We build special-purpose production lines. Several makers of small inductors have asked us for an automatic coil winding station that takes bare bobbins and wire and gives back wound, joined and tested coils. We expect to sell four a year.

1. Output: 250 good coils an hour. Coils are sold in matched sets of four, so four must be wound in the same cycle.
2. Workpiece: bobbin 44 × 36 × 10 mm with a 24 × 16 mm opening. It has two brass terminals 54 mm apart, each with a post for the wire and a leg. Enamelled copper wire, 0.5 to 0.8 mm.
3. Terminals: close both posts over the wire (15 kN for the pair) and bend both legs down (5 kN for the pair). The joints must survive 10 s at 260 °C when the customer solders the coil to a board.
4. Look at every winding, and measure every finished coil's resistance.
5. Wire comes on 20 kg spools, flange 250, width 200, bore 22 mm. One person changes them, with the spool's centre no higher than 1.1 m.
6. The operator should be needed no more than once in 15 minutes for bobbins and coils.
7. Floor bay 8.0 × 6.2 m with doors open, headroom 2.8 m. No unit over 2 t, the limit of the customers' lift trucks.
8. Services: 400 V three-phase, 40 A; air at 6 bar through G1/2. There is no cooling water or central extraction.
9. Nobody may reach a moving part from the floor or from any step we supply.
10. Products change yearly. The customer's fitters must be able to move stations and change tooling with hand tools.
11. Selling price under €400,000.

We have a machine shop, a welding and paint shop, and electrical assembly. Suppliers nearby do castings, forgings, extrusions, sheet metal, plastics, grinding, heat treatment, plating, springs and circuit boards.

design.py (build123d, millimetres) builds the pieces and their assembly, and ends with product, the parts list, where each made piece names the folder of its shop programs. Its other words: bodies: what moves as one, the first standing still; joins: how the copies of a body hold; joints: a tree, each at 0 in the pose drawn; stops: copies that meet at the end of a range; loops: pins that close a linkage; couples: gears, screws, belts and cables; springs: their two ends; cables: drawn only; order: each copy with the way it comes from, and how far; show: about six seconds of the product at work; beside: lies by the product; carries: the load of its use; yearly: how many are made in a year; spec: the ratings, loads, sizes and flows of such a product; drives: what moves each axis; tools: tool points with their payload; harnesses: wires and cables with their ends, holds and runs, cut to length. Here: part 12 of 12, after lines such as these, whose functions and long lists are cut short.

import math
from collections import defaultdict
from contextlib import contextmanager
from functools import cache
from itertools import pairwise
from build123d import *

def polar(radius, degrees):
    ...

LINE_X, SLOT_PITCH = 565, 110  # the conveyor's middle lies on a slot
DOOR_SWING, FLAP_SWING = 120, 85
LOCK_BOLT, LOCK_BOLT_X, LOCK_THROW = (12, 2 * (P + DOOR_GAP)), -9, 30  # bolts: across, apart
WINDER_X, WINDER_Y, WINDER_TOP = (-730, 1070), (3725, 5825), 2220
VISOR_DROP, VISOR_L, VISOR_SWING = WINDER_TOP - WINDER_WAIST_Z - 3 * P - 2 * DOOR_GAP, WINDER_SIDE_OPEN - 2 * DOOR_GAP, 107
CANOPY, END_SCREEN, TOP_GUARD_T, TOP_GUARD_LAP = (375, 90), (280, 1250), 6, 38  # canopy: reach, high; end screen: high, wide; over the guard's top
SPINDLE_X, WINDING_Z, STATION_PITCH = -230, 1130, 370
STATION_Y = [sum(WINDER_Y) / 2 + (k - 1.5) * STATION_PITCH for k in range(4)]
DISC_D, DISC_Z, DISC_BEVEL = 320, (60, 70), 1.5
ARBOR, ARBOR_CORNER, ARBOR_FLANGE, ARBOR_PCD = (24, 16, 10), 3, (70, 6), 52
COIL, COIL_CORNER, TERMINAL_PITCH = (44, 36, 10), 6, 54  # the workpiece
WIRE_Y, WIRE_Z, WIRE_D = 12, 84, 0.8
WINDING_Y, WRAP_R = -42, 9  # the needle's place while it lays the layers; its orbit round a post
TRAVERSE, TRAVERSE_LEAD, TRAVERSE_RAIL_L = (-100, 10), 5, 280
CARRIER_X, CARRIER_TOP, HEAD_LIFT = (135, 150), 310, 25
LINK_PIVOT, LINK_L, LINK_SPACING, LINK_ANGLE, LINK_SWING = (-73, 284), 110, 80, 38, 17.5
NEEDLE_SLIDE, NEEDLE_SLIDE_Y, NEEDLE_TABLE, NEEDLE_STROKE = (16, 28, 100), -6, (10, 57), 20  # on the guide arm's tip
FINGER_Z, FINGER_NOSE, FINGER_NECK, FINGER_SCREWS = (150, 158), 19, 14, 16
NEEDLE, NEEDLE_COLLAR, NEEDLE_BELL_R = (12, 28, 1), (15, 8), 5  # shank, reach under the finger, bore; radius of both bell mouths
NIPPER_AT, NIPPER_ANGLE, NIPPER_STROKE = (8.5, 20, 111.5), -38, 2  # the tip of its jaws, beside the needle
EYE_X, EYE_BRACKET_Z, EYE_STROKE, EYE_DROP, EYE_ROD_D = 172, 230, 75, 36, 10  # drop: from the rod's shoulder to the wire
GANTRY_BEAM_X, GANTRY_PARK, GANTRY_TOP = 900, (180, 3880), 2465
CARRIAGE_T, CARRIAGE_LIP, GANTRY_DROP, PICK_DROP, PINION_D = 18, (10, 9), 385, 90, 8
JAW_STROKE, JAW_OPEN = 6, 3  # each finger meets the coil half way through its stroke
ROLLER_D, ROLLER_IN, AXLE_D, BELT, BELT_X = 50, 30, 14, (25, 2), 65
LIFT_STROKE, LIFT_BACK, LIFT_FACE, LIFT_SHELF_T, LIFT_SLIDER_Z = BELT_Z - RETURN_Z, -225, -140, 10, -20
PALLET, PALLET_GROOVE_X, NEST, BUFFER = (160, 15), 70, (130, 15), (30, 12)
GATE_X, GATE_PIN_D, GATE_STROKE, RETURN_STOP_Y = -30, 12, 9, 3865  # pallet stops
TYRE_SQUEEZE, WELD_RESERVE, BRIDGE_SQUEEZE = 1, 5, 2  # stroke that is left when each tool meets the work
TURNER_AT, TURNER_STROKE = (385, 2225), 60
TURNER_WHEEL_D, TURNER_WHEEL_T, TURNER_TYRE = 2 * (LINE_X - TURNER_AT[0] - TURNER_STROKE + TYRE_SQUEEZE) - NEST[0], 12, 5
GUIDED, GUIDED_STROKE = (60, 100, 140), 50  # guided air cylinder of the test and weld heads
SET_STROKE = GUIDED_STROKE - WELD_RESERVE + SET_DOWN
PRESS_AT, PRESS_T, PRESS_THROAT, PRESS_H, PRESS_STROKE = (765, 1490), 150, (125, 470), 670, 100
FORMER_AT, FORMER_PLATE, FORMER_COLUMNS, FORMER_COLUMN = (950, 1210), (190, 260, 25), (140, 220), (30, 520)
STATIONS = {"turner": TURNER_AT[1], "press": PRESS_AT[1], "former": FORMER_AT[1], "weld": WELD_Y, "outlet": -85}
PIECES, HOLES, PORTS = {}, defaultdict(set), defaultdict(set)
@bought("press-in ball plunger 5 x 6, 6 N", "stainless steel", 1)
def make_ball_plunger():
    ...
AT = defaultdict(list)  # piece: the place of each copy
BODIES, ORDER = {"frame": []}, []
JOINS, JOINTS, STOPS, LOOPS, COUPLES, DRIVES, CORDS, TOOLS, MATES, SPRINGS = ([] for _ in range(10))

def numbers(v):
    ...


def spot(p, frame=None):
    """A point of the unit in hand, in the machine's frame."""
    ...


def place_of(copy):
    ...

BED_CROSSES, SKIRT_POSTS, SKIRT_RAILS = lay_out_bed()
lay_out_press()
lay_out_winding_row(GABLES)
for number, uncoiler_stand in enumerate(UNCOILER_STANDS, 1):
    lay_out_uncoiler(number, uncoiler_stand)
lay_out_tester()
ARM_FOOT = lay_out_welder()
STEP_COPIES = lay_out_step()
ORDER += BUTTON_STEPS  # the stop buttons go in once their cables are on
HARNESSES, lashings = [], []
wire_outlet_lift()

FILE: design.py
for name, entry in PIECES.items():  # bought units list their tapped holes, and made pieces those that other made pieces screw into
    tapped = [{"male": False, "d": d, "pitch": pitch, "from": start, "to": numbers(Vector(start) + Vector(way) * depth)}
              for kind, d, start, way, depth, pitch in sorted(HOLES[name]) if kind == ("tap" if "bought" in entry else "stud")]
    if tapped:
        entry["threads"] = entry.get("threads", []) + tapped


def stations(moves):
    """The same moves at all four winding stations."""
    return {name.format(n): value for name, value in moves.items() for n in range(1, len(STATION_Y) + 1)}


def needle_at(height):
    """The needle slide's travel, with the head down, that brings the needle's mouth so high over the arbor's flange."""
    return FINGER_Z[0] - NEEDLE[1] - HEAD_LIFT - DISC_Z[1] - ARBOR_FLANGE[1] - height


def wrap(angle):
    """Spindles and traverse together lead the needles round the first posts."""
    along, across = polar(WRAP_R, angle)
    turn = math.degrees(math.asin(2 * across / TERMINAL_PITCH))
    return {**stations({"spindle {}": -turn}), "traverse": along - polar(TERMINAL_PITCH / 2, turn)[0] - WIRE_Y}


def carry_to(station):
    """The belts carry the pallet against a station's stop."""
    run = TURNER_AT[1] - STATIONS[station]
    return {"line pallet": run, "line drum": round(math.degrees(run / (ROLLER_D / 2 + BELT[1])))}


# Electrics. Supply: 400 V, three phases, N and PE, 40 A, down the conduit to the main switch and the breakers.
#   Q1, 32 A: two safety contactors in series, the spindle rack's supply module, and over the DC link the axis rack with the welding inverter
#   Q2, 6 A: chiller.  Q3, 6 A: 24 V supply.  Q4, 230 V 6 A: fume extractor, lamp, rewinder and filter fan
#   24 V, by fuse terminals: controller, safety relay, touch panel, interface board (unwind brakes, test probes) and the two valve terminals
#   The valve terminals hang on the fieldbus, and serve the drum motors, sensors, single valves and, by IO-Link, the four head valve islands
#   Each island also drives its head's needle slide, in step with the spindle
#   Two stop buttons are wired to the safety relay; the three others, the door switches and the guard locks to safe inputs of the valve terminals.
#   Any of them drops the contactors, the drives' torque and the air. The winding cell's locks open only once the spindles' encoders stand still
#   Air, 6 bar: service unit, valve terminals, islands, press valve and varnish pot.  Water: chiller, transformer and electrode holders
product = {
    "name": "Automatic coil winding station", "yearly": 4,
    "pieces": {name: entry for name, entry in PIECES.items() if AT[name]},
    "bodies": BODIES, "joins": JOINS, "joints": JOINTS, "stops": STOPS, "loops": LOOPS, "couples": COUPLES, "springs": SPRINGS,
    "drives": DRIVES, "tools": TOOLS, "cables": CORDS, "harnesses": HARNESSES, "order": ORDER,
    "beside": [*STEP_COPIES, "Floor trunk-1"],
    "show": [
        {"move": {"visor": -VISOR_SWING, "flap 3": -FLAP_SWING, "door lock": LOCK_THROW}, "seconds": 0.6},
        {"move": {"gantry x": SPINDLE_X - GANTRY_PARK[0], "index head": SET_STROKE, "weld stop": GATE_STROKE}, "seconds": 0.4},
        {"move": wrap(0), "seconds": 0.2},
        {"move": {**stations({"head {} lift": HEAD_LIFT, "head {} eye": EYE_STROKE, "head {} needle": needle_at(COIL[2] + 1), "dancer {}": 8}),
                  "turner feed": TURNER_STROKE}, "seconds": 0.4},
        *[{"move": wrap(angle), "seconds": 0.1} for angle in (45, 90, 135)],
        {"move": {"traverse": WINDING_Y - WIRE_Y}, "seconds": 0.15},
        {"move": {**stations({"spindle {}": 1440, "head {} needle": needle_at(1), "reel {}": 330, "pulley {}": 1200}), "turner": 360 * NEST[0] / TURNER_WHEEL_D,
                  "line pallet nest": -360, "press": PRESS_STROKE, "rewinder": 90, "outlet lift": LIFT_STROKE, "gantry y": sum(STATION_Y[:2]) / 2 - GANTRY_PARK[1]},
         "seconds": 1.4, "steady": True},
        {"move": stations({"head {} needle": 0, "head {} nipper": NIPPER_STROKE}), "seconds": 0.2},
        {"move": {**stations({"head {} lift": 0, "head {} eye": 0, "head {} swing": LINK_SWING, "dancer {}": 0}), "turner feed": 0, "index head": 0, "press": 0}, "seconds": 0.5},
        {"move": {**stations({"head {} swing": 0}), "traverse": TRAVERSE[0], "former": PRESS_STROKE}, "seconds": 0.4},
        {"move": {"gantry y": STATION_Y[1] - GANTRY_PARK[1], **carry_to("former")}, "seconds": 0.6},
        {"move": {"gantry z": PICK_DROP, "former": 0, **carry_to("weld")}, "seconds": 0.5},
        {"move": {"gripper": JAW_OPEN, "weld head": GUIDED_STROKE - WELD_RESERVE - BRIDGE_SQUEEZE}, "seconds": 0.3},
        {"move": {"weld head": GUIDED_STROKE - WELD_RESERVE, "weld bridge": BRIDGE_SQUEEZE}, "seconds": 0.1},
        {"move": {"gantry z": 0, "inlet lift": -LIFT_STROKE}, "seconds": 0.6},
        {"move": {"weld head": GUIDED_STROKE - WELD_RESERVE - BRIDGE_SQUEEZE, "weld bridge": 0}, "seconds": 0.1},
        {"move": {"weld head": 0, "press shuttle": LINE_X - PRESS_AT[0], "former shuttle": LINE_X - FORMER_AT[0], "return stop": -GATE_STROKE, "return drum": -340,
                  "gantry y": 0}, "seconds": 0.6},
    ],
    "spec": {
        "size": [5520, 7220, WINDER_TOP + END_SCREEN[0]],
        "grams": 3000000,
        "volts": 400, "watts": 16000,
        "mates": MATES,
        "flows": [{"of": "water", "bar": 3, "bore": 2, "in": spot((0, 0, 8), place_of(f"Water fitting-{k}")), "out": spot((0, 0, 8), place_of(f"Water fitting-{k + 1}"))}
                  for k in (1, 3)],
        "work": [{"drive": "press", "by": "fluid", "out": "press", "travel": PRESS_STROKE, "newtons": 15000, "rated": 20000},
                 {"drive": "former", "by": "fluid", "out": "former", "travel": PRESS_STROKE, "newtons": 5000, "rated": 6600},
                 {"drive": "weld head", "by": "fluid", "out": "weld head", "travel": SET_STROKE, "newtons": 500, "rated": 680},
                 {"drive": "head 1 nipper", "by": "fluid", "out": "head 1 nipper", "travel": NIPPER_STROKE, "newtons": 310, "rated": 430},  # 110 to cut, 200 to hold
                 {"drive": "head 1 needle", "by": "motor", "out": "head 1 needle", "travel": NEEDLE_STROKE, "newtons": 30, "rated": 60},
                 {"drive": "traverse", "by": "motor", "out": "traverse", "travel": TRAVERSE[1] - TRAVERSE[0], "newtons": 200, "rated": 1450}],
        "loads": [{"joint": "spindle 1", "newton_metres": 6.4}, {"on": "Winding needle-1", "newtons": 30, "way": [0, 1, 0]}],
    },
    "carries": [{"on": ["Step top-1"], "newtons": 1000}],
}
